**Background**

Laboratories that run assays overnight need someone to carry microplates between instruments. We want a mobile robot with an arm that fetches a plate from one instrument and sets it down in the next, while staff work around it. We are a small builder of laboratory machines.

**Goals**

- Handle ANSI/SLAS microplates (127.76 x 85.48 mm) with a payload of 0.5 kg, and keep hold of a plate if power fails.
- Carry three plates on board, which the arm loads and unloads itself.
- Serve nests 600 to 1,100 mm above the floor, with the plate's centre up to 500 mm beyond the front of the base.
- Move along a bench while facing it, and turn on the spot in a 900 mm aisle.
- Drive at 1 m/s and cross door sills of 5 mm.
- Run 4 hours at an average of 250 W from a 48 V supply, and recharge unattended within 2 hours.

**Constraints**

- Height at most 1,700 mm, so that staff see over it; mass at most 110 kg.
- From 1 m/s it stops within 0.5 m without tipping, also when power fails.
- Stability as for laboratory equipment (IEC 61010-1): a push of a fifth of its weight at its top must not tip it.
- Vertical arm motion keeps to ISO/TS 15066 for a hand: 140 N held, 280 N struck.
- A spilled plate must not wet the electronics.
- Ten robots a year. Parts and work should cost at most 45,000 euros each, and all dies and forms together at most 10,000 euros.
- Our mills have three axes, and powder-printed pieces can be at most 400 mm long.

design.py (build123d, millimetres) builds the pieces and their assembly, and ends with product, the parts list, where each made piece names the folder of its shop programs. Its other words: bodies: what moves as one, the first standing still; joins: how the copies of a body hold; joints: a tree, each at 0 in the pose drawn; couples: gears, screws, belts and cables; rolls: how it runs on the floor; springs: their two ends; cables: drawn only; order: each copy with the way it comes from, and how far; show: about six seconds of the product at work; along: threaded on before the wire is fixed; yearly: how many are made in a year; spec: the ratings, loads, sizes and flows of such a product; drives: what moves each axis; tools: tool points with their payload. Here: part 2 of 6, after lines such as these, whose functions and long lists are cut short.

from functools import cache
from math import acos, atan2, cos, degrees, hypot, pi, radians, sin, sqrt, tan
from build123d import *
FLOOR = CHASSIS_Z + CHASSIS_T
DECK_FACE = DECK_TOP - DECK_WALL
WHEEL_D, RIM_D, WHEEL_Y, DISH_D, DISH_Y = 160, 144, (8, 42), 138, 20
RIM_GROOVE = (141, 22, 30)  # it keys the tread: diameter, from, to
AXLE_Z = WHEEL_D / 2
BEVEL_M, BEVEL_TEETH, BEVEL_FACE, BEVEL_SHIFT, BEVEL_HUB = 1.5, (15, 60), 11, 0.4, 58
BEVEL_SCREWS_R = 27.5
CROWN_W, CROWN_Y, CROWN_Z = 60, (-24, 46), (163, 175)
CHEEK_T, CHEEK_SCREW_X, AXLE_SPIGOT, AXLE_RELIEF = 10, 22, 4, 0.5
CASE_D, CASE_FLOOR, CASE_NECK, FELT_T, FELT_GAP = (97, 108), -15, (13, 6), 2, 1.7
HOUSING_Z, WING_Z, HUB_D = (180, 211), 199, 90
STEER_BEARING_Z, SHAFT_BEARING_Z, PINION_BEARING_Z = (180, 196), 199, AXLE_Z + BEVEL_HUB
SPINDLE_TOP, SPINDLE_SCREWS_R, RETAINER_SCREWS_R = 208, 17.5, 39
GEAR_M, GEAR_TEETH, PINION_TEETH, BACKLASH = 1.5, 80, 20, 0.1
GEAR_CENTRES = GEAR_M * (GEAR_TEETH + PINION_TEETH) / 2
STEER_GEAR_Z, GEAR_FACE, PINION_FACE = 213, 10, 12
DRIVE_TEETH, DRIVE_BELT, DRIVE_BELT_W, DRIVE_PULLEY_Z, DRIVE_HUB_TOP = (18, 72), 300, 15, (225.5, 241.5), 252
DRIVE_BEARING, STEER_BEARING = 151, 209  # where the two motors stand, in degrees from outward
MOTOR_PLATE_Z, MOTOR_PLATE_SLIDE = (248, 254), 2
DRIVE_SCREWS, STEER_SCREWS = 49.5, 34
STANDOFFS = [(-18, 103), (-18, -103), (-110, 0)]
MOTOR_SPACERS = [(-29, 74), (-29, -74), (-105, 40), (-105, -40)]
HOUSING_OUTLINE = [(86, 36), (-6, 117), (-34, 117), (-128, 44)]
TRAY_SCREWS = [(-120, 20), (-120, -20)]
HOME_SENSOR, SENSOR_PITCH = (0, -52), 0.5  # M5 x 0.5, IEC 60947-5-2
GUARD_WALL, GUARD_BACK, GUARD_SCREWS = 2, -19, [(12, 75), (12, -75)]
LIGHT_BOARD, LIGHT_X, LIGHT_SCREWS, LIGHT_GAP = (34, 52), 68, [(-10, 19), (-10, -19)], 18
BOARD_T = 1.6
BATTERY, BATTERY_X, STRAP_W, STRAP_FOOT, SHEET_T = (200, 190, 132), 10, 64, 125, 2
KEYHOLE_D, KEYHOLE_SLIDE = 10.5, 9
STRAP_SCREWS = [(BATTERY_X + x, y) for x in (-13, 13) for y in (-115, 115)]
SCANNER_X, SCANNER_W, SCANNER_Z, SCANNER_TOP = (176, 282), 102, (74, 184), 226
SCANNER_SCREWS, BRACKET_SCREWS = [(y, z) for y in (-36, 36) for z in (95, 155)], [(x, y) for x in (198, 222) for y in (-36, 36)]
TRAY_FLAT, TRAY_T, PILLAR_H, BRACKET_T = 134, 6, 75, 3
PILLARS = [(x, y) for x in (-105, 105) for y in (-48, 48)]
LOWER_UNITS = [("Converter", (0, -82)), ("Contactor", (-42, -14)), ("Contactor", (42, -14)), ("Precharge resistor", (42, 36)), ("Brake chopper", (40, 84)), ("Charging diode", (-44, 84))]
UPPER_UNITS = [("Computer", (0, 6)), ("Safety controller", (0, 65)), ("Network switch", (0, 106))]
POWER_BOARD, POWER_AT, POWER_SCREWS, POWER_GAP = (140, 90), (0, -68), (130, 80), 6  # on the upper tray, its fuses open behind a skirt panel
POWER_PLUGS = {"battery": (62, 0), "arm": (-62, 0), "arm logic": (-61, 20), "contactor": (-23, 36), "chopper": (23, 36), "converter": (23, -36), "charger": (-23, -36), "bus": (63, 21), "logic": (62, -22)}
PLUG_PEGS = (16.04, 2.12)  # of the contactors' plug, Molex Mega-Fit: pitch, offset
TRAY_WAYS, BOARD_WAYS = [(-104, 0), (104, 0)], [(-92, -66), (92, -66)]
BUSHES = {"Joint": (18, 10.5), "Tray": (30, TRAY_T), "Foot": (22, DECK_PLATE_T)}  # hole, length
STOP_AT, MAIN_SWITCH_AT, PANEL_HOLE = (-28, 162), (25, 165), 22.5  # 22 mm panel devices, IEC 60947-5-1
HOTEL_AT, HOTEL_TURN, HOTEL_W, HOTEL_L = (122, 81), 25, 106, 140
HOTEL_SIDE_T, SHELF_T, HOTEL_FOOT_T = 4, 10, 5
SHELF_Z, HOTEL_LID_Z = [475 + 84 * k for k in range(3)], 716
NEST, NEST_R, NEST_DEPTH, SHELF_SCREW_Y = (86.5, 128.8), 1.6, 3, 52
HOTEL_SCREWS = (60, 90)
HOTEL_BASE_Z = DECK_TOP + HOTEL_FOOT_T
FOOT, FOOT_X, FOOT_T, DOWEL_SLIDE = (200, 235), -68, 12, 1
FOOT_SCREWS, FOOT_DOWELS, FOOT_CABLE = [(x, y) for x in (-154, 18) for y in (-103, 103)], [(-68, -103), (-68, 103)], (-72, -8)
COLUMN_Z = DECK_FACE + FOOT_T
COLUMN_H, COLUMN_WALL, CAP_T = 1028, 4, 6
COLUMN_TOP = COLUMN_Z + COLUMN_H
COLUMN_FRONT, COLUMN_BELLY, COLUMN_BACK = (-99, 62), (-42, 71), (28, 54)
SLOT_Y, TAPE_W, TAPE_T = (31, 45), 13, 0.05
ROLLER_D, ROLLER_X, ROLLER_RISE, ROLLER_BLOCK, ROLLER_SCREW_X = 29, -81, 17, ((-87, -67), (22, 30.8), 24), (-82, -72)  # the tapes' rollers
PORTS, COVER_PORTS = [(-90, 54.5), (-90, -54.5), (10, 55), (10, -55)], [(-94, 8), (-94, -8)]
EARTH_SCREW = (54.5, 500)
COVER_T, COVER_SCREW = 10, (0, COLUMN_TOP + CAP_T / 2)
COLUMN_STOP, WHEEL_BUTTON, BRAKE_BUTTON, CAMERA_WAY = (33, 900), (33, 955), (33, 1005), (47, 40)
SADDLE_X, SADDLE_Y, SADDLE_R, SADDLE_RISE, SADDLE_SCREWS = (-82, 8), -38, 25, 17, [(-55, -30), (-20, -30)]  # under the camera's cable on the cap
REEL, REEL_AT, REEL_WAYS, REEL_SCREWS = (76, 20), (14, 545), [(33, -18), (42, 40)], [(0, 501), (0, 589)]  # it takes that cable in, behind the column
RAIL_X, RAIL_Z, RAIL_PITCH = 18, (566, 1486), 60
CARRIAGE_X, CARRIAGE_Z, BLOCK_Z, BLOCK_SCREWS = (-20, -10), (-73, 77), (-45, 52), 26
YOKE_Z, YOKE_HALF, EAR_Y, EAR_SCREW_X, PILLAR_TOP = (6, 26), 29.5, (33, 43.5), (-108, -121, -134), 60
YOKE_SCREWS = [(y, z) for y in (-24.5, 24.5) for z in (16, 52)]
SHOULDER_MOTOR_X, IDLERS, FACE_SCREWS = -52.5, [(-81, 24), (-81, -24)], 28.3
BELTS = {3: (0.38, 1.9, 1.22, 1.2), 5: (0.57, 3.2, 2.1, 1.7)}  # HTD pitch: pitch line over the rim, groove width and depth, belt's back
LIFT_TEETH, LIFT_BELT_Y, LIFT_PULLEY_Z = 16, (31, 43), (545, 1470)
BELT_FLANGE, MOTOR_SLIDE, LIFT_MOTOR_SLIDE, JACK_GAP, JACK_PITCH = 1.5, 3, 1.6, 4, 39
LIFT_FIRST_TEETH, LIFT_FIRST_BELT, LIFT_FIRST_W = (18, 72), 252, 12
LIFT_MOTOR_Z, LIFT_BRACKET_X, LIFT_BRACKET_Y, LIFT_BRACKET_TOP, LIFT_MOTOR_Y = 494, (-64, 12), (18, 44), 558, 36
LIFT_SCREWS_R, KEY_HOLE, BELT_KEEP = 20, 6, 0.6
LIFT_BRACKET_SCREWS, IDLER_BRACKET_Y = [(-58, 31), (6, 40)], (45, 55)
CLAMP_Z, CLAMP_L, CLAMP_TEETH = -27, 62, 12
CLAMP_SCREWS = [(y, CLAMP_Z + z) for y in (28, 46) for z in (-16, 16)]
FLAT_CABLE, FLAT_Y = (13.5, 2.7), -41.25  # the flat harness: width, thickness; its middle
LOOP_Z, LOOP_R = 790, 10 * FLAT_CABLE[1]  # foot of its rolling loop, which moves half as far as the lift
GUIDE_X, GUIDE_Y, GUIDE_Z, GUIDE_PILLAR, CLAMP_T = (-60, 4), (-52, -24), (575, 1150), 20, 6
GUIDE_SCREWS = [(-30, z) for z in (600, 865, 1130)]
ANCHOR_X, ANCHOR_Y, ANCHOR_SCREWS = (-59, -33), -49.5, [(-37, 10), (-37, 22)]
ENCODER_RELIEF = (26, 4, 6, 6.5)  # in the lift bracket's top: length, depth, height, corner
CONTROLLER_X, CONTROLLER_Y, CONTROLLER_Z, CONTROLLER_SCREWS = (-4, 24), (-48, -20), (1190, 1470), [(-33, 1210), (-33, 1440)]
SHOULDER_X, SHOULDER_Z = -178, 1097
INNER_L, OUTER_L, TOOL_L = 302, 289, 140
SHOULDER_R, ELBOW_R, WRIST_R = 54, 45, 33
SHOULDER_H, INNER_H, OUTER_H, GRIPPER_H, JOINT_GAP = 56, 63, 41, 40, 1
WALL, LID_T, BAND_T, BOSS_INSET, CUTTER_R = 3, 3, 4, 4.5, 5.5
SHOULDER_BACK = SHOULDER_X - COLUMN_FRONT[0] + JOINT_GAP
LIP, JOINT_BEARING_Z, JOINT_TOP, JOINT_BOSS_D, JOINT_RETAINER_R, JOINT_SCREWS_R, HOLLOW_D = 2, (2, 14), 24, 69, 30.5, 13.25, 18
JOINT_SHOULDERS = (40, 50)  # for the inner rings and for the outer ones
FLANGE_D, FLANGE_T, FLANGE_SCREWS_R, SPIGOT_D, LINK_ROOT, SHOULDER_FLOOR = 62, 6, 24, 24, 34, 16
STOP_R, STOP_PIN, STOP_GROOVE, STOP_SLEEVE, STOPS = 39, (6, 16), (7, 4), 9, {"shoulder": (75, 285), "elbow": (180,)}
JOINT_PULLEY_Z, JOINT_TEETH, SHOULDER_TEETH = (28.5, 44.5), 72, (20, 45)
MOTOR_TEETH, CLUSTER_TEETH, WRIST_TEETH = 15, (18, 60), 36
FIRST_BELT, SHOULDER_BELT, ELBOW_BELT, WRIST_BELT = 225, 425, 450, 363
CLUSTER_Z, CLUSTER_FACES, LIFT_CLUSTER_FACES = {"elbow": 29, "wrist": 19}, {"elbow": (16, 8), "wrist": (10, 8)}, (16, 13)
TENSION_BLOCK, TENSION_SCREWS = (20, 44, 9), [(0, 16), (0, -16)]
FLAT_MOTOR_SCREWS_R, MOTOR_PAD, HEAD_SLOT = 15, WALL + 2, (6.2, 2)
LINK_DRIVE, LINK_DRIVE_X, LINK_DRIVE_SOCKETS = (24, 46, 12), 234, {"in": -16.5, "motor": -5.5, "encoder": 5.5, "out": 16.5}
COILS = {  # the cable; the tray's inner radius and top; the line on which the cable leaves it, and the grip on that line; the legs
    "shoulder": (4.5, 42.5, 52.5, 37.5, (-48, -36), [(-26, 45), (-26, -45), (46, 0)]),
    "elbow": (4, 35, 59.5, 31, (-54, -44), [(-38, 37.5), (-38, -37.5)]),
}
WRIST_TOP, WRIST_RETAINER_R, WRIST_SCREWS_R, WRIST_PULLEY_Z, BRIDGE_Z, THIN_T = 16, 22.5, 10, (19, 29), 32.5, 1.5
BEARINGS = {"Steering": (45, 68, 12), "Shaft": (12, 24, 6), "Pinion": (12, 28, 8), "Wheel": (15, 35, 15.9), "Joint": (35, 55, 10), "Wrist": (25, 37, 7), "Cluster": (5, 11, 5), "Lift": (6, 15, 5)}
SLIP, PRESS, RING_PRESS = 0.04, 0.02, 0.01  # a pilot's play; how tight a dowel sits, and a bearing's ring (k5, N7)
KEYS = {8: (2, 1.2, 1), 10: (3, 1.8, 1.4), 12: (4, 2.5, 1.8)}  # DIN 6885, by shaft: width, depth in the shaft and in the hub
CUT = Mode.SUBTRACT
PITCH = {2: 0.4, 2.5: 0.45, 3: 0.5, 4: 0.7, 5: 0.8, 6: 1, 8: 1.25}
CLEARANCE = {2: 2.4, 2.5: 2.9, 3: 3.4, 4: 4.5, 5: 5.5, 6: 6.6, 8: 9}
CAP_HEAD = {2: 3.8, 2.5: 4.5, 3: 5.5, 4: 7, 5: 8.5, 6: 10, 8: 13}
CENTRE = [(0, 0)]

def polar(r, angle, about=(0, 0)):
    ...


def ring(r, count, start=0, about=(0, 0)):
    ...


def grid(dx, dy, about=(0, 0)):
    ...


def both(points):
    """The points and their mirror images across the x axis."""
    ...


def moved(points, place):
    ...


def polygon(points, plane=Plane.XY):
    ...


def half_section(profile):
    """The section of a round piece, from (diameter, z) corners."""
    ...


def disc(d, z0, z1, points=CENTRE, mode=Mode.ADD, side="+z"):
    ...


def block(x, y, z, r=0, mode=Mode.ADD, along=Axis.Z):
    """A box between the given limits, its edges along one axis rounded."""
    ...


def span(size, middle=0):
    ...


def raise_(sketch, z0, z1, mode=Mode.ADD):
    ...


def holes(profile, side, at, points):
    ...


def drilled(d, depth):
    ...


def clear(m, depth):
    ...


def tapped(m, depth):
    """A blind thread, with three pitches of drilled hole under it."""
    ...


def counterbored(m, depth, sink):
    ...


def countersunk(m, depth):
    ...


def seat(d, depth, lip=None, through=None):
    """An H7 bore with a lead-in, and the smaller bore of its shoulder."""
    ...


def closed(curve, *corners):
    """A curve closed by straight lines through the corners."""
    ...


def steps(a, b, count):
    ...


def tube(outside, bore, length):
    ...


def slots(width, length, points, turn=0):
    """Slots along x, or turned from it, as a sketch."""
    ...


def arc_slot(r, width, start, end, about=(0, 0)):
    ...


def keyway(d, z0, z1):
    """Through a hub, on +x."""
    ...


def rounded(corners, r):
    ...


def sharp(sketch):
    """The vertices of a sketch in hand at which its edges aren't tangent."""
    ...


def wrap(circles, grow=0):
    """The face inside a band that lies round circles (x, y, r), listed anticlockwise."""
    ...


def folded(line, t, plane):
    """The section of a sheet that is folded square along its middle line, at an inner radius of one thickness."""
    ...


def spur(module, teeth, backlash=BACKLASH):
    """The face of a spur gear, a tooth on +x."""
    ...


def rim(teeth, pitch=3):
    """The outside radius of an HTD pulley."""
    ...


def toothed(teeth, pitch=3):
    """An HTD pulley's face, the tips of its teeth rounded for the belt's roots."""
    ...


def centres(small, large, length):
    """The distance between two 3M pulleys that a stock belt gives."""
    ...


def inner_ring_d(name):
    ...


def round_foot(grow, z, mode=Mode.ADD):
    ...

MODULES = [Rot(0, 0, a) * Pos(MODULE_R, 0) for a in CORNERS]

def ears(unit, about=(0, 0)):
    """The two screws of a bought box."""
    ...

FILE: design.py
TRAY_LINE = [(x, z) for x, zs in zip(span(BATTERY[0] + 1 + SHEET_T), ((24, SHEET_T / 2), (SHEET_T / 2, 24))) for z in zs]
STRAP_LINE = [(s * y, z) for s in (-1, 1) for y, z in [(STRAP_FOOT, SHEET_T / 2), (BATTERY[1] / 2 + 0.5 + SHEET_T / 2, SHEET_T / 2), (BATTERY[1] / 2 + 0.5 + SHEET_T / 2, BATTERY[2] + SHEET_T / 2)][::-s]]
BRACKET_LINE = [(SCANNER_X[0] - BRACKET_T / 2, SCANNER_Z[1] - 20), (SCANNER_X[0] - BRACKET_T / 2, FLOOR + BRACKET_T / 2), (234, FLOOR + BRACKET_T / 2)]
BATTERY_SCREWS = [(x - BATTERY_X, y) for x, y in STRAP_SCREWS]


def keyholes():
    """With its four screws eased the pack still hangs on their heads. It is unplugged, taken on both hands, slid forward and lowered."""
    with BuildSketch() as sketch:
        add(slots(CLEARANCE[5], KEYHOLE_SLIDE, [(x + KEYHOLE_SLIDE / 2, y) for x, y in BATTERY_SCREWS]))
        with Locations(*[(x + KEYHOLE_SLIDE, y) for x, y in BATTERY_SCREWS]):
            Circle(KEYHOLE_D / 2)
    return sketch.sketch


def make_battery_tray():
    with BuildPart() as tray:
        extrude(folded(TRAY_LINE, SHEET_T, Plane.XZ), BATTERY[1] / 2, both=True)
        block(span(STRAP_W), span(2 * STRAP_FOOT), (0, SHEET_T))
        raise_(keyholes(), 0, SHEET_T, CUT)
    return tray.part


def make_battery_strap():
    with BuildPart() as strap:
        extrude(folded(STRAP_LINE, SHEET_T, Plane.YZ), STRAP_W / 2, both=True)
        raise_(keyholes(), 0, SHEET_T, CUT)
    return strap.part


def make_scanner_bracket():
    with BuildPart() as bracket:
        extrude(folded(BRACKET_LINE, BRACKET_T, Plane.XZ), SCANNER_W / 2, both=True)
        holes(clear(5, BRACKET_T), "+z", FLOOR + BRACKET_T, BRACKET_SCREWS)
        holes(clear(5, BRACKET_T), "+x", SCANNER_X[0], SCANNER_SCREWS)
    return bracket.part


def tray(units, clear_holes, threads, ways):
    with BuildPart() as plate:
        raise_(rounded(ring(TRAY_FLAT / cos(pi / 6), 6, 30), 30), 0, TRAY_T)
        holes(clear(4, TRAY_T), "+z", TRAY_T, clear_holes)
        holes(drilled(4, TRAY_T), "+z", TRAY_T, [p for unit, at in units for p in ears(unit, at)])
        for m, points in threads.items():
            holes(drilled(m, TRAY_T), "+z", TRAY_T, points)
        holes(drilled(*BUSHES["Tray"]), "+z", TRAY_T, ways)
    return plate.part


def make_lower_tray():
    return tray(LOWER_UNITS, [p for place in MODULES for p in moved(TRAY_SCREWS, place)], {4: PILLARS}, TRAY_WAYS)


def make_upper_tray():
    return tray(UPPER_UNITS, PILLARS, {3: grid(*POWER_SCREWS, POWER_AT)}, TRAY_WAYS + BOARD_WAYS)


def board(size, hole, points):
    with BuildPart() as bare:
        block(span(size[0]), span(size[1]), (0, BOARD_T))
        holes(drilled(hole, BOARD_T), "+z", BOARD_T, points)
    return bare.part


def make_power_board():
    (x, y), (pitch, offset) = POWER_PLUGS["contactor"], PLUG_PEGS
    with BuildPart() as bare:
        add(board(POWER_BOARD, 3.2, grid(*POWER_SCREWS)))
        disc(3, 0, BOARD_T, [(u, y - offset) for u in span(pitch, x)], CUT)
    return bare.part


def make_light_board():
    return board(LIGHT_BOARD, 3.2, LIGHT_SCREWS)


# ================================================================ wheel module
DRIVE_AT, STEER_AT = polar(centres(*DRIVE_TEETH, DRIVE_BELT), DRIVE_BEARING), polar(GEAR_CENTRES, STEER_BEARING)
SPINDLE_SCREWS, RETAINER_SCREWS = ring(SPINDLE_SCREWS_R, 4, 45), ring(RETAINER_SCREWS_R, 6, 30)
CHEEK_SCREWS = [(x, sum(CROWN_Z) / 2) for x in (-CHEEK_SCREW_X, CHEEK_SCREW_X)]
CASE_DOWEL = (0, sum(CROWN_Z) / 2)
LAMP_SCREWS = [(LIGHT_X + x, y) for x, y in LIGHT_SCREWS]
WING_T = HOUSING_Z[1] - WING_Z


def make_module_housing():
    low, top = HOUSING_Z
    with BuildPart() as housing:
        raise_(rounded(HOUSING_OUTLINE + [(x, -y) for x, y in HOUSING_OUTLINE[::-1]], 14), WING_Z, top)
        disc(HUB_D, low, WING_Z)
        holes(seat(BEARINGS["Steering"][1], SPINDLE_TOP - low, 62, top - low), "-z", low, CENTRE)
        holes(tapped(3, 8), "-z", low, RETAINER_SCREWS)
        holes(countersunk(8, WING_T), "+z", top, STANDOFFS)
        for m, points in ((5, MOTOR_SPACERS + [HOME_SENSOR]), (4, TRAY_SCREWS + GUARD_SCREWS), (3, LAMP_SCREWS)):
            holes(drilled(m, WING_T), "+z", top, points)
    return housing.part


def make_steering_spacer():
    return tube(BEARINGS["Steering"][1] - 0.2, 62, STEER_BEARING_Z[1] - STEER_BEARING_Z[0] - BEARINGS["Steering"][2])


def make_steering_retainer():
    with BuildPart() as retainer:
        add(tube(HUB_D, 62, 3))
        holes(countersunk(3, 3), "-z", 0, RETAINER_SCREWS)
    return retainer.part


def make_spindle():
    d, bore, foot, top = BEARINGS["Steering"][0] + RING_PRESS, BEARINGS["Shaft"][1], CROWN_Z[1], SPINDLE_TOP
    with BuildPart() as spindle:
        revolve(half_section([(20, foot - 3), (25 - SLIP, foot - 3), (26 - SLIP, foot - 2.5), (26 - SLIP, foot), (52, foot), (52, HOUSING_Z[0]), (d, HOUSING_Z[0]), (d, top - 0.5), (d - 1, top), (20, top)]), Axis.Z)
        holes(seat(bore, top - SHAFT_BEARING_Z), "+z", top, CENTRE)
        holes(tapped(4, 11), "-z", foot, SPINDLE_SCREWS)
        holes(tapped(4, 12), "+z", top, SPINDLE_SCREWS)
    return spindle.part


SLEEVE_Z = SHAFT_BEARING_Z + BEARINGS["Shaft"][2]
SHAFT_KEYS = {8: (14, AXLE_Z + 48, AXLE_Z + BEVEL_HUB - 6), 12: (20, DRIVE_HUB_TOP - 13, DRIVE_HUB_TOP - 5.5)}  # by diameter: the key's length and height, the height of its set screw


def make_gear_sleeve():
    return tube(15, 12.2, DRIVE_PULLEY_Z[0] - SLEEVE_Z)


def make_drive_shaft():
    """Its upper bearing locates it. The lower one floats in the gear case, 22 above the mesh, and takes 550 N at the wheel's peak torque."""
    d, tip, step, collar, top = BEARINGS["Shaft"][0], AXLE_Z + 36, PINION_BEARING_Z, SHAFT_BEARING_Z, DRIVE_HUB_TOP
    tight, free, waist = d + RING_PRESS, d - SLIP / 2, step + BEARINGS["Pinion"][2]
    with BuildPart() as shaft:
        revolve(half_section([(0, tip), (7, tip), (8, tip + 0.5), (8, step), (d - 1, step), (tight, step + 0.5), (tight, waist), (15, waist), (15, collar), (tight, collar), (tight, SLEEVE_Z), (free, SLEEVE_Z + 1), (free, top - 0.5), (free - 1, top), (0, top)]), Axis.Z)
        for size, (length, z, _) in SHAFT_KEYS.items():
            width, depth, _ = KEYS[size]
            extrude(Plane.YZ.offset(size / 2 - depth) * slots(width, length - width, [(0, z)], 90), width, dir=(1, 0, 0), mode=CUT)
    return shaft.part


def make_steering_gear():
    spigot, web = BEARINGS["Shaft"][1] - SLIP, STEER_GEAR_Z + GEAR_FACE / 2
    with BuildPart() as gear:
        raise_(spur(GEAR_M, GEAR_TEETH), STEER_GEAR_Z, STEER_GEAR_Z + GEAR_FACE)
        revolve(half_section([(0, SLEEVE_Z), (spigot - 1, SLEEVE_Z), (spigot, SLEEVE_Z + 0.5), (spigot, SPINDLE_TOP), (52, SPINDLE_TOP), (52, web), (0, web)]), Axis.Z)
        disc(90, web, web + GEAR_FACE, mode=CUT)
        disc(20, SLEEVE_Z, web, mode=CUT)
        holes(clear(4, web - SPINDLE_TOP), "+z", web, SPINDLE_SCREWS)
        holes(drilled(6.5, GEAR_FACE), "-z", STEER_GEAR_Z, [HOME_SENSOR])  # the homing sensor's mark
    return gear.part


def make_drive_pulley():
    low, top = DRIVE_PULLEY_Z
    with BuildPart() as pulley:
        raise_(toothed(DRIVE_TEETH[1]), low, top)
        disc(26, top, DRIVE_HUB_TOP)
        holes(seat(BEARINGS["Shaft"][0], DRIVE_HUB_TOP - low), "-z", low, CENTRE)
        holes(drilled(4, 13), "+x", 13, [(0, SHAFT_KEYS[12][2])])
        keyway(12, low, DRIVE_HUB_TOP)
    return pulley.part


def make_pinion():
    with BuildPart() as pinion:
        raise_(spur(GEAR_M, PINION_TEETH), 0, PINION_FACE)
        disc(22, 0, 2 * PINION_FACE)
        holes(seat(10, 2 * PINION_FACE), "+z", 2 * PINION_FACE, CENTRE)
        holes(drilled(4, 11), "+x", 11, [(0, 1.5 * PINION_FACE)])
        keyway(10, 0, 2 * PINION_FACE)
    return pinion.part


def make_fork_crown():
    low, top = CROWN_Z
    with BuildPart() as crown:
        block(span(CROWN_W), CROWN_Y, CROWN_Z, 2)
        holes(seat(26, top - low), "+z", top, CENTRE)
        holes(counterbored(4, top - low, 4.5), "-z", low, SPINDLE_SCREWS)
        for side, y in zip(("-y", "+y"), CROWN_Y):
            holes(tapped(5, 12), side, y, CHEEK_SCREWS)
        holes(drilled(6 + SLIP, 8), "-y", CROWN_Y[0], [CASE_DOWEL])
    return crown.part


WHEEL_BEARING_Y = (DISH_Y + 2, DISH_Y + 2 + BEARINGS["Wheel"][2])
CASE_BACK = CROWN_Y[0] - CHEEK_T


def cheek(foot_r):
    """One side of the fork, lying on its outer face, the axle at the origin and the crown toward +y."""
    ledge, top = (z - AXLE_Z for z in CROWN_Z)
    with BuildPart() as side:
        raise_(wrap([(0, 0, foot_r), (CROWN_W / 2 - 3, top - 3, 3), (3 - CROWN_W / 2, top - 3, 3)]), 0, CHEEK_T)
        block(span(40), (ledge - 6, ledge), (CHEEK_T, CHEEK_T + 2.5), 2)
        holes(clear(5, CHEEK_T), "+z", CHEEK_T, [(x, z - AXLE_Z) for x, z in CHEEK_SCREWS])
    return side.part


def make_fork_cheek():
    face = CHEEK_T + CROWN_Y[1] - WHEEL_BEARING_Y[1]
    with BuildPart() as outer:
        add(cheek(18))
        disc(20, CHEEK_T, face)
        holes(seat(BEARINGS["Wheel"][0], AXLE_SPIGOT, CLEARANCE[6], face), "+z", face, CENTRE)
    return outer.part


CASE_TOP = BEVEL_HUB + BEARINGS["Pinion"][2]


def make_gear_case():
    """The fork's inner side. It holds the axle and the pinion's bearing, and with the wheel's dish shuts the bevel gears in with their grease."""
    (room, outside), (half, r), floor, mouth = CASE_D, CASE_NECK, CASE_FLOOR - CASE_BACK, DISH_Y - FELT_GAP - CASE_BACK
    with BuildPart() as case:
        add(cheek(outside / 2))
        raise_(wrap([(0, 0, outside / 2), (half, CASE_TOP - r, r), (-half, CASE_TOP - r, r)]), CHEEK_T, mouth)
        disc(room, floor, mouth, mode=CUT)
        holes(seat(BEARINGS["Wheel"][0], AXLE_SPIGOT, CLEARANCE[6], floor), "+z", floor, CENTRE)
        holes(drilled(BEARINGS["Pinion"][1], CASE_TOP / 2), "+y", CASE_TOP, [(0, -CASE_BACK)])
        holes(drilled(6 - PRESS, CHEEK_T), "+z", CHEEK_T, [(CASE_DOWEL[0], CASE_DOWEL[1] - AXLE_Z)])
    return case.part


def make_felt_ring():
    """On the gear case's mouth; it wipes the floor of the wheel's dish."""
    return tube(CASE_D[1] - 1, CASE_D[0] + 1, FELT_T)


def make_axle():
    """Its inner end stops short of the floor of its seat, so that the screw draws its collar onto the gear case."""
    d, inner, outer = BEARINGS["Wheel"][0], CASE_FLOOR, WHEEL_BEARING_Y[1] + AXLE_SPIGOT
    start = inner - AXLE_SPIGOT + AXLE_RELIEF
    with BuildPart() as axle:
        revolve(half_section([(0, start), (d - 1, start), (d, start + 0.5), (d, inner), (19, inner), (19, WHEEL_BEARING_Y[0]), (d, WHEEL_BEARING_Y[0]), (d, outer - 0.5), (d - 1, outer), (0, outer)]), Axis.Z)
        holes(tapped(6, 14), "-z", start, CENTRE)
        holes(tapped(6, 14), "+z", outer, CENTRE)
    return axle.part


def wheel_blank():
    near, far = WHEEL_Y
    with BuildPart() as hub:
        revolve(half_section([(0, near), (RIM_D - 2, near), (RIM_D, near + 1), (RIM_D, far - 1), (RIM_D - 2, far), (0, far)]), Axis.Z)
        disc(DISH_D, near, DISH_Y, mode=CUT)
        holes(seat(BEARINGS["Wheel"][1] - RING_PRESS, WHEEL_BEARING_Y[1] - DISH_Y, 30, far - DISH_Y), "-z", DISH_Y, CENTRE)  # N7, since the outer ring turns under the load
        holes(tapped(4, 12), "-z", DISH_Y, ring(BEVEL_SCREWS_R, 4, 45))
    return hub.part


def make_wheel_hub():
    d, near, far = RIM_GROOVE
    with BuildPart() as hub:
        add(wheel_blank())
        revolve(half_section([(d, near), (WHEEL_D, near), (WHEEL_D, far), (d, far)]), Axis.Z, mode=CUT)
    return hub.part


def make_motor_plate():
    """It slides along the steering gear's rim."""
    low, top = MOTOR_PLATE_Z
    with BuildPart() as plate:
        block((-113, -21), span(164), MOTOR_PLATE_Z, 8)
        holes(seat(50, top - low), "+z", top, [DRIVE_AT])
        holes(seat(35, top - low), "+z", top, [STEER_AT])
        holes(drilled(5, top - low), "+z", top, grid(DRIVE_SCREWS, DRIVE_SCREWS, DRIVE_AT))
        holes(drilled(3, top - low), "+z", top, grid(STEER_SCREWS, STEER_SCREWS, STEER_AT))
        raise_(slots(CLEARANCE[5], MOTOR_PLATE_SLIDE, MOTOR_SPACERS, STEER_BEARING - 90), low, top, CUT)
    return plate.part


def make_gear_guard():
    """It shuts the gear and the belt off from the scanners' slot."""
    low, ledge, top = HOUSING_Z[1], STEER_GEAR_Z + GEAR_FACE + 1.5, DRIVE_HUB_TOP + 1.5
    room = lambda wall: half_section([(0, low), (126 + 2 * wall, low), (126 + 2 * wall, ledge + wall), (92 + 2 * wall, ledge + wall), (92 + 2 * wall, top + wall), (0, top + wall)])
    with BuildPart() as guard:
        revolve(room(GUARD_WALL), Axis.Z)
        block(span(14, GUARD_SCREWS[0][0]), span(2 * GUARD_SCREWS[0][1] + 14), (low, low + 3), 4)
        revolve(room(0), Axis.Z, mode=CUT)
        block((-100, GUARD_BACK), span(200), (low, top + 5), mode=CUT)
        holes(clear(4, 3), "+z", low + 3, GUARD_SCREWS)
    return guard.part


def make_motor_spacer():
    return tube(14, CLEARANCE[5], MOTOR_PLATE_Z[0] - HOUSING_Z[1])


# ================================================================ hotel
SHELF_W = HOTEL_W - 2 * HOTEL_SIDE_T
HOTEL_LEVELS = [HOTEL_BASE_Z, *SHELF_Z, HOTEL_LID_Z]


def hotel_board():
    with BuildPart() as plate:
        block(span(SHELF_W), span(HOTEL_L), (0, SHELF_T))
        for side, x in zip(("-x", "+x"), span(SHELF_W)):
            holes(tapped(3, 9), side, x, [(y, 3.5) for y in span(2 * SHELF_SCREW_Y)])
    return plate.part


def make_hotel_lid():
    return hotel_board()


def make_hotel_base():
    with BuildPart() as base:
        add(hotel_board())
        holes(countersunk(4, SHELF_T), "+z", SHELF_T, grid(*HOTEL_SCREWS))
    return base.part


def make_hotel_shelf():
    """The nest takes the largest ANSI/SLAS 1 microplate with the sharpest corners"""
    with BuildPart() as shelf:
        add(hotel_board())
        block(span(NEST[0]), span(NEST[1]), (SHELF_T - NEST_DEPTH, SHELF_T), NEST_R, CUT)
        chamfer(shelf.faces().sort_by(Axis.Z)[-1].inner_wires()[0].edges(), 1.5)
        holes(drilled(9.5, SHELF_T), "+z", SHELF_T, grid(*HOTEL_SCREWS))  # a key reaches the hotel's screws through these
    return shelf.part


def make_hotel_side():
    """Lying on its inner face, upward along +y."""
    with BuildPart() as side:
        block(span(HOTEL_L), (HOTEL_BASE_Z, HOTEL_LID_Z + SHELF_T), (0, HOTEL_SIDE_T), 1)
        holes(countersunk(3, HOTEL_SIDE_T), "+z", HOTEL_SIDE_T, [(y, z + 3.5) for z in HOTEL_LEVELS for y in span(2 * SHELF_SCREW_Y)])
    return side.part


def make_hotel_foot():
    with BuildPart() as foot:
        block(span(HOTEL_W - 2), span(HOTEL_L - 2), (0, HOTEL_FOOT_T), 2)
        holes(drilled(5, HOTEL_FOOT_T), "+z", HOTEL_FOOT_T, grid(*HOTEL_SCREWS))
    return foot.part


# ================================================================ column
LIFT_X = CARRIAGE_X[0] - BELTS[5][3] - rim(LIFT_TEETH, 5)  # the belt's back lies on the carriage
FIRST_CENTRES = centres(MOTOR_TEETH, CLUSTER_TEETH[1], FIRST_BELT)
LIFT_CENTRES = centres(*LIFT_FIRST_TEETH, LIFT_FIRST_BELT)
LIFT_MOTOR = (LIFT_X + sqrt(LIFT_CENTRES**2 - (LIFT_PULLEY_Z[0] - LIFT_MOTOR_Z) ** 2), LIFT_MOTOR_Z)
LIFT_SLANT = degrees(atan2(LIFT_PULLEY_Z[0] - LIFT_MOTOR_Z, LIFT_X - LIFT_MOTOR[0]))
LIFT_MOTOR_SCREWS = [polar(LIFT_SCREWS_R, LIFT_SLANT + a, LIFT_MOTOR) for a in (90, 150, 210, 270)]  # the four of its six threads that the belt leaves free
RAIL_SCREWS = [(0, RAIL_Z[0] + 40 + RAIL_PITCH * k) for k in range(15)]
JACK_SCREWS = [(x, sum(LIFT_BELT_Y) / 2) for x in span(JACK_PITCH, LIFT_X)]
ROLLER_SCREWS = both([(x, sum(ROLLER_BLOCK[1]) / 2) for x in ROLLER_SCREW_X])
TAPE_X = span(ROLLER_D, ROLLER_X)
TAPE_SCREWS = both([(TAPE_X[0] + 4.5, sum(SLOT_Y) / 2)])


def column_face(inset=0, r=5):
    (front, a), (belly, b), (back, c) = COLUMN_FRONT, COLUMN_BELLY, COLUMN_BACK
    with BuildSketch() as face:
        with BuildLine():
            for s in (1, -1):
                ThreePointArc((front + inset, s * (a - 0.7 * inset)), (belly, s * (b - inset)), (back - inset, s * (c - 0.6 * inset)))
            for x, y in ((front + inset, a - 0.7 * inset), (back - inset, c - 0.6 * inset)):
                Line((x, y), (x, -y))
        make_face()
        fillet(face.vertices(), r)
    return face.sketch


def column_section():
    """The extrusion: open at the front, with four screw ports and a seat for the rail."""
    front, back, mouth = COLUMN_FRONT[0], COLUMN_BACK[0], SLOT_Y[1]
    with BuildSketch() as section:
        add(column_face())
        add(column_face(COLUMN_WALL, 1.5), mode=CUT)
        for s in (1, -1):
            add(polygon([(front + 2, 0), (front + 17, 0), (front + 17, s * 64), (front + 2, s * 59)][::s]))
        with Locations(*PORTS[2:]):
            Circle(6)
        add(polygon([(RAIL_X, -10), (back - 1, -10), (back - 1, 10), (RAIL_X, 10)]))
        fillet([v for v in sharp(section) if v.X > 0 and abs(v.Y) > 45], 1)
        with Locations((front, 0)):
            Rectangle(40, 2 * mouth, mode=CUT)
        with Locations(*PORTS):
            Circle((6 - PITCH[6]) / 2, mode=CUT)
    return section.sketch

def make_column():
    back = COLUMN_BACK[0]
    with BuildPart() as column:
        raise_(column_section(), COLUMN_Z, COLUMN_TOP)
        holes(drilled(6, 16), "-z", COLUMN_Z, PORTS)
        holes(drilled(6, 16), "+z", COLUMN_TOP, PORTS)
        holes(tapped(4, 9), "-x", COLUMN_FRONT[0], [EARTH_SCREW])
        holes(countersunk(5, back - RAIL_X), "+x", back, RAIL_SCREWS)
        holes(drilled(PANEL_HOLE, COLUMN_WALL), "+x", back, [COLUMN_STOP, WHEEL_BUTTON, BRAKE_BUTTON])
        holes(countersunk(4, COLUMN_WALL), "+x", back, CONTROLLER_SCREWS + GUIDE_SCREWS)
        holes(drilled(6.5, COLUMN_WALL + 2), "+x", back, [(y, SHOULDER_Z + z) for y, z in CLAMP_SCREWS])  # access to the belt clamp
        disc(KEY_HOLE, LIFT_BRACKET_Y[1], COLUMN_BELLY[1] + 1, LIFT_MOTOR_SCREWS, CUT, "+y")  # access to the lift motor's screws
        holes(tapped(4, 6), "+x", back, REEL_SCREWS)
    return column.part


def cover_section():
    front, half = COLUMN_FRONT[0], SLOT_Y[0]
    side = [(front, half), (front + 2, half), (front + 2.5, 15), (front + COVER_T, 12.5)]
    with BuildSketch() as section:
        add(rounded([(x, -y) for x, y in side] + side[::-1], 0.6))
        with Locations(*COVER_PORTS):
            Circle((4 - PITCH[4]) / 2, mode=CUT)
    return section.sketch


def make_front_cover():
    """It stands on two pins in the foot. With its one screw out, it lifts through the cap."""
    with BuildPart() as cover:
        raise_(cover_section(), COLUMN_Z, COLUMN_TOP + CAP_T)
        holes(clear(3, COVER_T), "-x", COLUMN_FRONT[0], [COVER_SCREW])
    return cover.part


def make_tape_roller():
    """Each slot is shut by a steel tape that runs over two of these. It turns on a dowel, between its block and the column's wall"""
    return tube(ROLLER_D, 6.1, TAPE_W + 0.4)


def make_slot_tape():
    """From the shoulder's lid over both rollers to the yoke's ear. Its ends are folded and slotted."""
    (front, back), (x, _), fold = TAPE_X, TAPE_SCREWS[0], 0.8
    low, top, lid_z, ear_z = COLUMN_Z + ROLLER_RISE, COLUMN_TOP - ROLLER_RISE, SHOULDER_Z + SHOULDER_H, SHOULDER_Z + YOKE_Z[0]
    with BuildPart() as tape:
        with BuildSketch(Plane.XZ):
            add(wrap([(ROLLER_X, z, ROLLER_D / 2) for z in (low, top)], TAPE_T))
            add(wrap([(ROLLER_X, z, ROLLER_D / 2) for z in (low, top)]), mode=CUT)
            with Locations((front, (lid_z + ear_z) / 2)):
                Rectangle(2, lid_z - ear_z + 2 * fold, mode=CUT)
            for z, s in ((lid_z, 1), (ear_z, -1)):
                faces = [[(x + 4, z + s * t), (front - TAPE_T + fold, z + s * t), (front - TAPE_T + t, z + s * fold)] for t in (0, TAPE_T)]
                edges = [edge for a, b, c in faces for edge in (Edge.make_line(a, b), Edge.make_tangent_arc(b, (-1, 0), c))]
                end = Face(Wire([*edges, *(Edge.make_line(faces[0][k], faces[1][k]) for k in (0, 2))]))
                add(end if end.normal_at().Z > 0 else -end)
        extrude(amount=TAPE_W / 2, both=True)
        raise_(slots(3.2, 2, [(x, 0)]), ear_z - 1, lid_z + 1, CUT)
    return tape.part


def make_roller_block():
    """Standing on the foot or hanging from the cap"""
    x, (inner, outer), height = ROLLER_BLOCK
    with BuildPart() as stand:
        block(x, span(outer - inner), (0, height), 1, along=Axis.Y)
        holes(drilled(6 - PRESS, outer - inner), "+y", (outer - inner) / 2, [(ROLLER_X, ROLLER_RISE)])
        holes(tapped(3, 9), "-z", 0, [(u, 0) for u in ROLLER_SCREW_X])
    return stand.part


def make_foot():
    with BuildPart() as foot:
        round_foot(0, (DECK_FACE, COLUMN_Z))
        holes(counterbored(6, FOOT_T, 6.5), "+z", COLUMN_Z, FOOT_SCREWS)
        holes(drilled(6 + SLIP, FOOT_T), "+z", COLUMN_Z, FOOT_DOWELS[:1])
        raise_(slots(6 + SLIP, DOWEL_SLIDE, FOOT_DOWELS[1:], 90), DECK_FACE, COLUMN_Z, CUT)  # the second dowel only clocks it
        holes(drilled(3 - PRESS, FOOT_T), "+z", COLUMN_Z, COVER_PORTS)
        holes(drilled(*BUSHES["Foot"]), "+z", COLUMN_Z, [FOOT_CABLE])
        for m, points in ((6, PORTS), (4, LIFT_BRACKET_SCREWS), (3, ROLLER_SCREWS)):
            holes(countersunk(m, FOOT_T), "-z", DECK_FACE, points)
    return foot.part


def make_column_cap():
    with BuildPart() as cap:
        raise_(column_face(), 0, CAP_T)
        holes(clear(6, CAP_T), "+z", CAP_T, PORTS)
        block((COLUMN_FRONT[0] - 10, COLUMN_FRONT[0] + COVER_T), span(2 * SLOT_Y[0] + 2), (0, CAP_T), 3.2, CUT)  # way for the front cover
        holes(tapped(3, 8), "-x", COLUMN_FRONT[0] + COVER_T, [(COVER_SCREW[0], COVER_SCREW[1] - COLUMN_TOP)])
        holes(countersunk(4, CAP_T), "+z", CAP_T, JACK_SCREWS)
        holes(countersunk(3, CAP_T), "+z", CAP_T, ROLLER_SCREWS)
        holes(drilled(3, CAP_T), "+z", CAP_T, SADDLE_SCREWS)
    return cap.part


def make_cable_saddle():
    """The camera's cable slides over the cap in its groove, through two slit eyes. Of the reel's 2 N, 1 N is left in front, where 0.2 N of cable hangs"""
    z, groove, (first, y), (last, _) = SADDLE_RISE - SADDLE_R, 4.6, *SADDLE_SCREWS
    with BuildPart() as saddle:
        extrude(Plane.XZ.offset(-SADDLE_Y) * slots(2 * SADDLE_R, SADDLE_X[1] - SADDLE_X[0], [(sum(SADDLE_X) / 2, z)]), 4, both=True)
        block(span(300), span(300), (-50, 0), mode=CUT)
        block((first - 7, last + 7), (SADDLE_Y, y + 5), (0, 3), 2)
        with BuildLine(Plane.XZ.offset(-SADDLE_Y), mode=Mode.PRIVATE) as way:
            CenterArc((SADDLE_X[0], z), SADDLE_R, 180, -90)
            Line(*((x, SADDLE_RISE) for x in SADDLE_X))
            CenterArc((SADDLE_X[1], z), SADDLE_R, 90, -90)
        for x, lean in zip(SADDLE_X, (-50, 50)):
            eye = Pos(x, SADDLE_Y, z) * Rot(0, lean, 0) * Pos(0, 0, SADDLE_R)
            add(eye * Pos(-2, 0) * Rot(0, 90, 0) * Solid.make_cylinder(3.7, 4))
            add(eye * Pos(-3, -1.6, 0.5) * Solid.make_box(6, 3.2, 5), mode=CUT)
        sweep(Face(Wire.make_circle(groove / 2, Plane((SADDLE_X[0] - SADDLE_R, SADDLE_Y, z)))), way.wire(), mode=CUT)
        holes(countersunk(3, 3), "+z", 3, SADDLE_SCREWS)
    return saddle.part


# ================================================================ lift
CLUSTER_Y = LIFT_BELT_Y[0] - 1
YOKE_MOTOR_SCREWS = grid(FACE_SCREWS, FACE_SCREWS, (SHOULDER_MOTOR_X, 0))
EAR_SCREWS = both([(x, sum(EAR_Y) / 2) for x in EAR_SCREW_X])
CARRIAGE_SCREWS = [p for z in BLOCK_Z for p in grid(BLOCK_SCREWS, BLOCK_SCREWS, (0, z))]


def make_lift_bracket():
    """The motor's slots set the short belt's tension: it is pressed down through the column's mouth, and a key reaches its screws through the side wall."""
    (near, far), low = LIFT_BRACKET_Y, LIFT_PULLEY_Z[0]
    with BuildPart() as bracket:
        block(LIFT_BRACKET_X, LIFT_BRACKET_Y, (COLUMN_Z, LIFT_BRACKET_TOP), 3, along=Axis.Y)
        holes(drilled(58, LIFT_MOTOR_Y - near), "-y", near, [LIFT_MOTOR])
        length, deep, high, corner = ENCODER_RELIEF  # the shoulder's encoder dips into it when the carriage runs onto the buffer
        block(span(2 * length, LIFT_BRACKET_X[0]), (near, near + deep), (LIFT_BRACKET_TOP - high, LIFT_BRACKET_TOP + 2 * corner), corner, CUT, Axis.Y)
        keep = rim(LIFT_TEETH, 5) + BELTS[5][3] + BELT_KEEP  # the long belt's room fits its back so closely that no tooth can jump
        extrude(Plane.XZ.offset(-far) * slots(2 * keep, 40, [(LIFT_X, low + 20)], 90), far - CLUSTER_Y + 1, dir=(0, -1, 0), mode=CUT)
        disc(inner_ring_d("Lift"), CLUSTER_Y - 1, CLUSTER_Y, [(LIFT_X, low)], side="+y")
        holes(drilled(6, CLUSTER_Y - near), "+y", CLUSTER_Y, [(LIFT_X, low)])
        for width, points, depth in ((22, [LIFT_MOTOR], far - LIFT_MOTOR_Y), (CLEARANCE[4], LIFT_MOTOR_SCREWS, far - LIFT_MOTOR_Y), (7.5, LIFT_MOTOR_SCREWS, 4.2)):
            extrude(Plane.XZ.offset(-far) * slots(width, LIFT_MOTOR_SLIDE, points, 90), depth, dir=(0, -1, 0), mode=CUT)
        holes(tapped(4, 10), "-z", COLUMN_Z, LIFT_BRACKET_SCREWS)
    return bracket.part


def make_idler_bracket():
    """It hangs on two screws in the long belt's plane, which draw the belt to LIFT_TENSION from above the cap: more than motor or brake can pull, so that no span goes slack."""
    axis, top = LIFT_PULLEY_Z[1], COLUMN_TOP - JACK_GAP
    with BuildPart() as bracket:
        block(span(JACK_PITCH + 8, LIFT_X), IDLER_BRACKET_Y, (axis - 9, top), 1, along=Axis.Y)
        for x, y in JACK_SCREWS:
            block(span(8, x), (y - 5, IDLER_BRACKET_Y[0]), (axis - 9, top), 1, along=Axis.Y)
        holes(drilled(5, IDLER_BRACKET_Y[1] - IDLER_BRACKET_Y[0]), "+y", IDLER_BRACKET_Y[1], [(LIFT_X, axis)])
        holes(tapped(4, 15), "+z", top, JACK_SCREWS)
    return bracket.part


def cluster(teeth, pitch, faces, bearing, head, holes_r):
    """Two pulleys in one, on ball bearings; the fixed screw's head lies in the top."""
    height = sum(faces)
    with BuildPart() as pulley:
        raise_(toothed(teeth[0], pitch), 0, faces[0])
        raise_(toothed(teeth[1]), faces[0], height)
        holes(seat(BEARINGS[bearing][1] - RING_PRESS, height - head, CAP_HEAD[head] + 1, height), "-z", 0, CENTRE)
        holes(drilled(8.5, faces[1]), "+z", height, ring(holes_r, 6, 30))
    return pulley.part


def make_lift_cluster():
    return cluster((LIFT_TEETH, LIFT_FIRST_TEETH[1]), 5, LIFT_CLUSTER_FACES, "Lift", 6, 22)


def make_lift_spacer():
    """Two bearings lie before it, under the long belt, and one behind it."""
    return tube(8.5, 6.2, sum(LIFT_CLUSTER_FACES) - 6 - 3 * BEARINGS["Lift"][2])


def make_carriage_plate():
    (front, back), (low, top), wing = CARRIAGE_X, CARRIAGE_Z, CLAMP_SCREWS[-1][0] + 4.5
    under, over_ = span(CLAMP_L + 2, CLAMP_Z)
    outline = [(-30, low), (30, low), (30, under), (wing, under), (wing, over_), (30, over_), (30, top), (-30, top)]
    with BuildPart() as plate:
        extrude(Plane.YZ.offset(front) * rounded(outline, CUTTER_R), back - front, dir=(1, 0, 0))
        holes(counterbored(4, back - front, 4.5), "-x", front, CARRIAGE_SCREWS)
        holes(clear(5, back - front), "-x", front, YOKE_SCREWS)
        holes(clear(3, back - front), "-x", front, CLAMP_SCREWS)
    return plate.part


def make_belt_clamp():
    """The long belt's ends butt in it, each held by six teeth. Along x as the belt runs, the carriage above it."""
    gap, half = BELTS[5][3], (LIFT_BELT_Y[1] - LIFT_BELT_Y[0]) / 2 + 0.5
    with BuildPart() as clamp:
        block(span(CLAMP_L), span(26), (-8, 0), 1)
        block(span(CLAMP_L), span(2 * half), (-gap, 0), mode=CUT)
        for x in steps(*span(5 * (CLAMP_TEETH - 1)), CLAMP_TEETH - 1):
            block(span(BELTS[5][1], x), span(2 * half), (-gap - BELTS[5][2], 0), 1.5, CUT)
        holes(drilled(3, 8), "+z", 0, [(z - CLAMP_Z, y - sum(LIFT_BELT_Y) / 2) for y, z in CLAMP_SCREWS])
    return clamp.part


def make_carriage_yoke():
    """It carries the shoulder motor; its ears reach through the slots into the shoulder housing."""
    (low, top), back, tip, neck, bar = YOKE_Z, CARRIAGE_X[0], EAR_SCREW_X[-1] - 7, TAPE_X[1] - 4, COLUMN_FRONT[0] + 12
    side = [(back, YOKE_HALF), (neck, YOKE_HALF), (neck, EAR_Y[1]), (tip, EAR_Y[1]), (tip, EAR_Y[0]), (bar, EAR_Y[0])]
    with BuildSketch() as outline:
        add(polygon(side + [(x, -y) for x, y in side[::-1]]))
        fillet([v for v in outline.vertices() if v.X < back], 3.2)
    with BuildPart() as yoke:
        raise_(outline.sketch, low, top)
        for y in (-YOKE_HALF + 5, YOKE_HALF - 5):
            block((back - 20, back), span(10, y), (top, PILLAR_TOP))
        raise_(slots(28, MOTOR_SLIDE, [(SHOULDER_MOTOR_X, 0)]), low, top, CUT)
        raise_(slots(CLEARANCE[4], MOTOR_SLIDE, YOKE_MOTOR_SCREWS), low, top, CUT)  # the slots set the belt's tension
        raise_(slots(8.5, MOTOR_SLIDE, YOKE_MOTOR_SCREWS), low + 10, top, CUT)
        holes(counterbored(4, top - low, 5), "+z", top, EAR_SCREWS)
        holes(tapped(5, 12), "+z", top, IDLERS)
        holes(tapped(5, 11), "+x", back, YOKE_SCREWS)
        holes(tapped(3, 7), "-y", -YOKE_HALF, ANCHOR_SCREWS)
        holes(tapped(3, 7), "-z", low, TAPE_SCREWS)
    return yoke.part


GUIDE_FACE = GUIDE_X[1] - SHEET_T
LOOP_X = (GUIDE_FACE - FLAT_CABLE[1] / 2 - 2 * LOOP_R, GUIDE_FACE - FLAT_CABLE[1] / 2)  # the moving leg and the fixed one
GUIDE_LINE = [(GUIDE_X[0], GUIDE_Y[0] + SHEET_T / 2), (GUIDE_FACE + SHEET_T / 2, GUIDE_Y[0] + SHEET_T / 2), (GUIDE_FACE + SHEET_T / 2, GUIDE_Y[1])]
ANCHOR_WAYS = [(-45.5, -41), (-46.5, -35)]  # the shoulder motor's and its encoder's leads


def make_harness_guide():
    """The flat harness rolls on one leg; the other keeps the fixed cables out of its way."""
    with BuildPart() as guide:
        raise_(folded(GUIDE_LINE, SHEET_T, Plane.XY), *GUIDE_Z)
        holes(clear(4, SHEET_T), "-x", GUIDE_FACE, GUIDE_SCREWS)
    return guide.part


def make_harness_clamp():
    """It presses the flat harness onto the guide, and its tip lies against the guide's other leg."""
    (width, thick), (y, z) = FLAT_CABLE, GUIDE_SCREWS[-1]
    with BuildPart() as clamp:
        block((GUIDE_FACE - CLAMP_T, GUIDE_FACE), (GUIDE_Y[0] + SHEET_T + 0.2, y + 6), span(16, z), 2, along=Axis.X)
        block((GUIDE_FACE - thick + 0.2, GUIDE_FACE), (GUIDE_Y[0], FLAT_Y + width / 2 + 0.5), span(16, z), mode=CUT)
        holes(countersunk(4, CLAMP_T), "-x", GUIDE_FACE - CLAMP_T, [(y, z)])
    return clamp.part


def make_harness_anchor():
    """A cup on the yoke, in which the flat harness is spliced to the round leads and potted."""
    (low, top), (width, thick) = YOKE_Z, FLAT_CABLE
    with BuildPart() as anchor:
        block(ANCHOR_X, (ANCHOR_Y, -YOKE_HALF), YOKE_Z, 2)
        block((ANCHOR_X[0] + 2, ANCHOR_SCREWS[0][0] - 4), (ANCHOR_Y + 1.3, -YOKE_HALF - 2), (low + 4, top), 1, CUT)
        block(span(thick + 0.3, LOOP_X[0]), span(width + 0.3, FLAT_Y), YOKE_Z, mode=CUT)
        disc(4.5, low, top, ANCHOR_WAYS, CUT)
        holes(counterbored(3, -YOKE_HALF - ANCHOR_Y, 10), "-y", ANCHOR_Y, ANCHOR_SCREWS)
    return anchor.part


# ================================================================ links
SHOULDER_BOSSES = both([polar(SHOULDER_R - BOSS_INSET, 45), (-58, SHOULDER_R - BOSS_INSET)])
EAR_THREADS = [(SHOULDER_X - x, y) for x, y in EAR_SCREWS]
SHOULDER_WALL_TOP = SHOULDER_H - LID_T - BAND_T
JOINT_RETAINER_SCREWS, JOINT_SCREWS, FLANGE_SCREWS = ring(JOINT_RETAINER_R, 4), ring(JOINT_SCREWS_R, 6), ring(FLANGE_SCREWS_R, 6, 30)
DEEP_THREADS = {joint: moved(JOINT_RETAINER_SCREWS + COILS[joint][-1], Pos(x, 0)) for joint, x in (("shoulder", 0), ("elbow", INNER_L))}
LINKS = {"elbow": (INNER_L, SHOULDER_R, ELBOW_R, INNER_H), "wrist": (OUTER_L, ELBOW_R, WRIST_R, OUTER_H)}  # by the joint that each drives
CLUSTER_X = {"elbow": INNER_L - centres(CLUSTER_TEETH[0], JOINT_TEETH, ELBOW_BELT), "wrist": OUTER_L - centres(CLUSTER_TEETH[0], WRIST_TEETH, WRIST_BELT)}
MOTOR_X = {joint: x - FIRST_CENTRES for joint, x in CLUSTER_X.items()}
FLAT_MOTOR_SCREWS = {joint: ring(FLAT_MOTOR_SCREWS_R, 3, 0, (x, 0)) for joint, x in MOTOR_X.items()}
LINK_DRIVE_SCREWS = [(LINK_DRIVE_X, y) for y in span(30)]


def link_face(joint, inset=0):
    length, near, far, _ = LINKS[joint]
    return wrap([(0, 0, near), (length, 0, far)], -inset)


def beside(joint, *stations):
    """Lid screws along both walls of a link."""
    length, near, far, _ = LINKS[joint]
    return both([(x, near + (far - near) * x / length - BOSS_INSET) for x in stations])


CAMERA_PLATE_SCREWS = beside("elbow", 80, 200) + both([polar(ELBOW_R - BOSS_INSET, 55, (INNER_L, 0))])
LID_SCREWS = {"elbow": CAMERA_PLATE_SCREWS, "wrist": beside("wrist", 52, 215) + [(OUTER_L + WRIST_R - BOSS_INSET, 0)]}


def pocket(face, bosses, between=None):
    """A pocket inside face that leaves bosses for the lid's screws, with the corners that a cutter leaves."""
    with BuildSketch() as room:
        add(face)
        with Locations(*bosses):
            Circle(BOSS_INSET - 0.5, mode=CUT)
        if between:
            with Locations((sum(between) / 2, 0)):
                Rectangle(between[1] - between[0], 200, mode=Mode.INTERSECT)
        fillet(sharp(room), CUTTER_R)
    return room.sketch


def deep_threads(floor, points, x=0):
    """Drilled and tapped from below, where the walls aren't in the chuck's way"""
    holes(clear(3, floor - 10) + [(3, 10 - floor), (3, -floor)], "-z", 0, moved(points, Pos(x, 0)))


def joint_seat(joint, x):
    """The bearing bore of shoulder and elbow. In the groove under it runs the next link's pin, up to a steel pin in a rubber sleeve one degree past the range"""
    d, (width, depth), stops = STOP_PIN[0], STOP_GROOVE, [polar(STOP_R, a, (x, 0)) for a in STOPS[joint]]
    holes(seat(BEARINGS["Joint"][1], JOINT_TOP - LIP, JOINT_SHOULDERS[1], JOINT_TOP), "+z", JOINT_TOP, [(x, 0)])
    deep_threads(JOINT_TOP, JOINT_RETAINER_SCREWS, x)
    if len(stops) > 1:
        raise_(arc_slot(STOP_R, width, *STOPS[joint], (x, 0)), 0, depth, CUT)
    else:
        add(Pos(x, 0) * tube(2 * STOP_R + width, 2 * STOP_R - width, depth), mode=CUT)
    holes([(STOP_SLEEVE + 1, 0), (STOP_SLEEVE + 1, -depth), (d - PRESS, -depth), (d - PRESS, -JOINT_TOP)], "-z", 0, stops)


def shoulder_face(inset=0):
    r, back = SHOULDER_R - inset, SHOULDER_BACK + inset
    return Face(closed(Edge.make_three_point_arc((0, -r), (r, 0), (0, r)), (back, r, 0), (back, -r, 0)))


def make_shoulder_housing():
    seat_z, top = YOKE_Z[0], SHOULDER_WALL_TOP
    with BuildPart() as housing:
        raise_(shoulder_face(), 0, top)
        raise_(pocket(shoulder_face(WALL), SHOULDER_BOSSES), SHOULDER_FLOOR, top, CUT)
        for s in (1, -1):  # ways for the yoke's ears and the belt
            block((SHOULDER_BACK - 12, EAR_THREADS[-1][0] + 10), span(12.5, s * sum(EAR_Y) / 2), (seat_z, top), CUTTER_R, CUT)
        disc(JOINT_BOSS_D, SHOULDER_FLOOR, JOINT_TOP)
        joint_seat("shoulder", 0)
        deep_threads(SHOULDER_FLOOR, COILS["shoulder"][-1])
        holes(drilled(4, seat_z), "+z", seat_z, EAR_THREADS)
        holes(tapped(3, 8), "+z", top, SHOULDER_BOSSES)
    return housing.part


def make_light_band():
    with BuildPart() as band:
        raise_(shoulder_face(), 0, BAND_T)
        raise_(shoulder_face(2 * BOSS_INSET + 1), 0, BAND_T, CUT)
        holes(clear(3, BAND_T), "+z", BAND_T, SHOULDER_BOSSES)
    return band.part


def make_shoulder_lid():
    with BuildPart() as lid:
        raise_(shoulder_face(), 0, LID_T)
        holes(countersunk(3, LID_T), "+z", LID_T, SHOULDER_BOSSES)
        for x, y in TAPE_SCREWS:  # tongues that reach into the slots and take the tapes' upper ends
            block((SHOULDER_X - x - 4, SHOULDER_BACK), span(TAPE_W - 1, y), (0, LID_T))
            holes(drilled(3, LID_T), "+z", LID_T, [(SHOULDER_X - x, y)])
    return lid.part


def link(joint, shelf):
    """A milled tub with pads for the drive. Its near end is solid, and passes the shaft's moment into both walls; its far end is solid up to shelf.

    Under the housing above it stands as high as the lid."""
    length, _, far, height = LINKS[joint]
    top, boss, pad = height - LID_T, height - FLANGE_T, CLUSTER_Z[joint] - 1 - TENSION_BLOCK[2]
    with BuildPart() as tub:
        raise_(link_face(joint), 0, height)
        block((0, 2 * length), span(200), (top, height), mode=CUT)
        raise_(pocket(link_face(joint, WALL), LID_SCREWS[joint], (LINK_ROOT, length + far)), shelf, height, CUT)
        raise_(pocket(link_face(joint, WALL), LID_SCREWS[joint], (LINK_ROOT, length - far - 5)), WALL, shelf, CUT)
        disc(FLANGE_D + 1, boss, height, mode=CUT)
        holes(drilled(STOP_PIN[0] - PRESS, STOP_PIN[1] - JOINT_GAP - STOP_GROOVE[1] + 0.5), "+z", height, [(-STOP_R, 0)])
        holes(seat(SPIGOT_D, 4), "+z", boss, CENTRE)
        raise_(slots(12, 40, [(20, 0)]), boss - 26, height, CUT)  # the harness leaves the hollow shaft here
        holes(tapped(4, 10), "+z", boss, FLANGE_SCREWS)
        block(span(TENSION_BLOCK[0], CLUSTER_X[joint]), span(TENSION_BLOCK[1]), (WALL, pad), 3)
        holes(drilled(4, pad) if pad < 12 else tapped(4, 9), "+z", pad, [(CLUSTER_X[joint], y) for _, y in TENSION_SCREWS])
        disc(2 * FLAT_MOTOR_SCREWS_R + 14, WALL, MOTOR_PAD, [(MOTOR_X[joint], 0)])
        raise_(slots(CLEARANCE[3], MOTOR_SLIDE, FLAT_MOTOR_SCREWS[joint]), 0, MOTOR_PAD, CUT)  # the slots set the first belt's tension
        raise_(slots(HEAD_SLOT[0], MOTOR_SLIDE, FLAT_MOTOR_SCREWS[joint]), 0, HEAD_SLOT[1], CUT)
        holes(countersunk(3, WALL), "-z", 0, LINK_DRIVE_SCREWS)
        holes(tapped(3, 8), "+z", top, LID_SCREWS[joint])
    return tub.part


def make_inner_link():
    with BuildPart() as inner:
        add(link("elbow", JOINT_TOP))
        joint_seat("elbow", INNER_L)
        deep_threads(JOINT_TOP, COILS["elbow"][-1], INNER_L)
        for s in (1, -1):  # lightening
            raise_(arc_slot(SHOULDER_R - 12, 17, *sorted((s * 110, s * 150))), WALL, INNER_H, CUT)
    return inner.part


BRIDGE_SCREWS = [(0, WRIST_RETAINER_R), (0, -WRIST_RETAINER_R)]
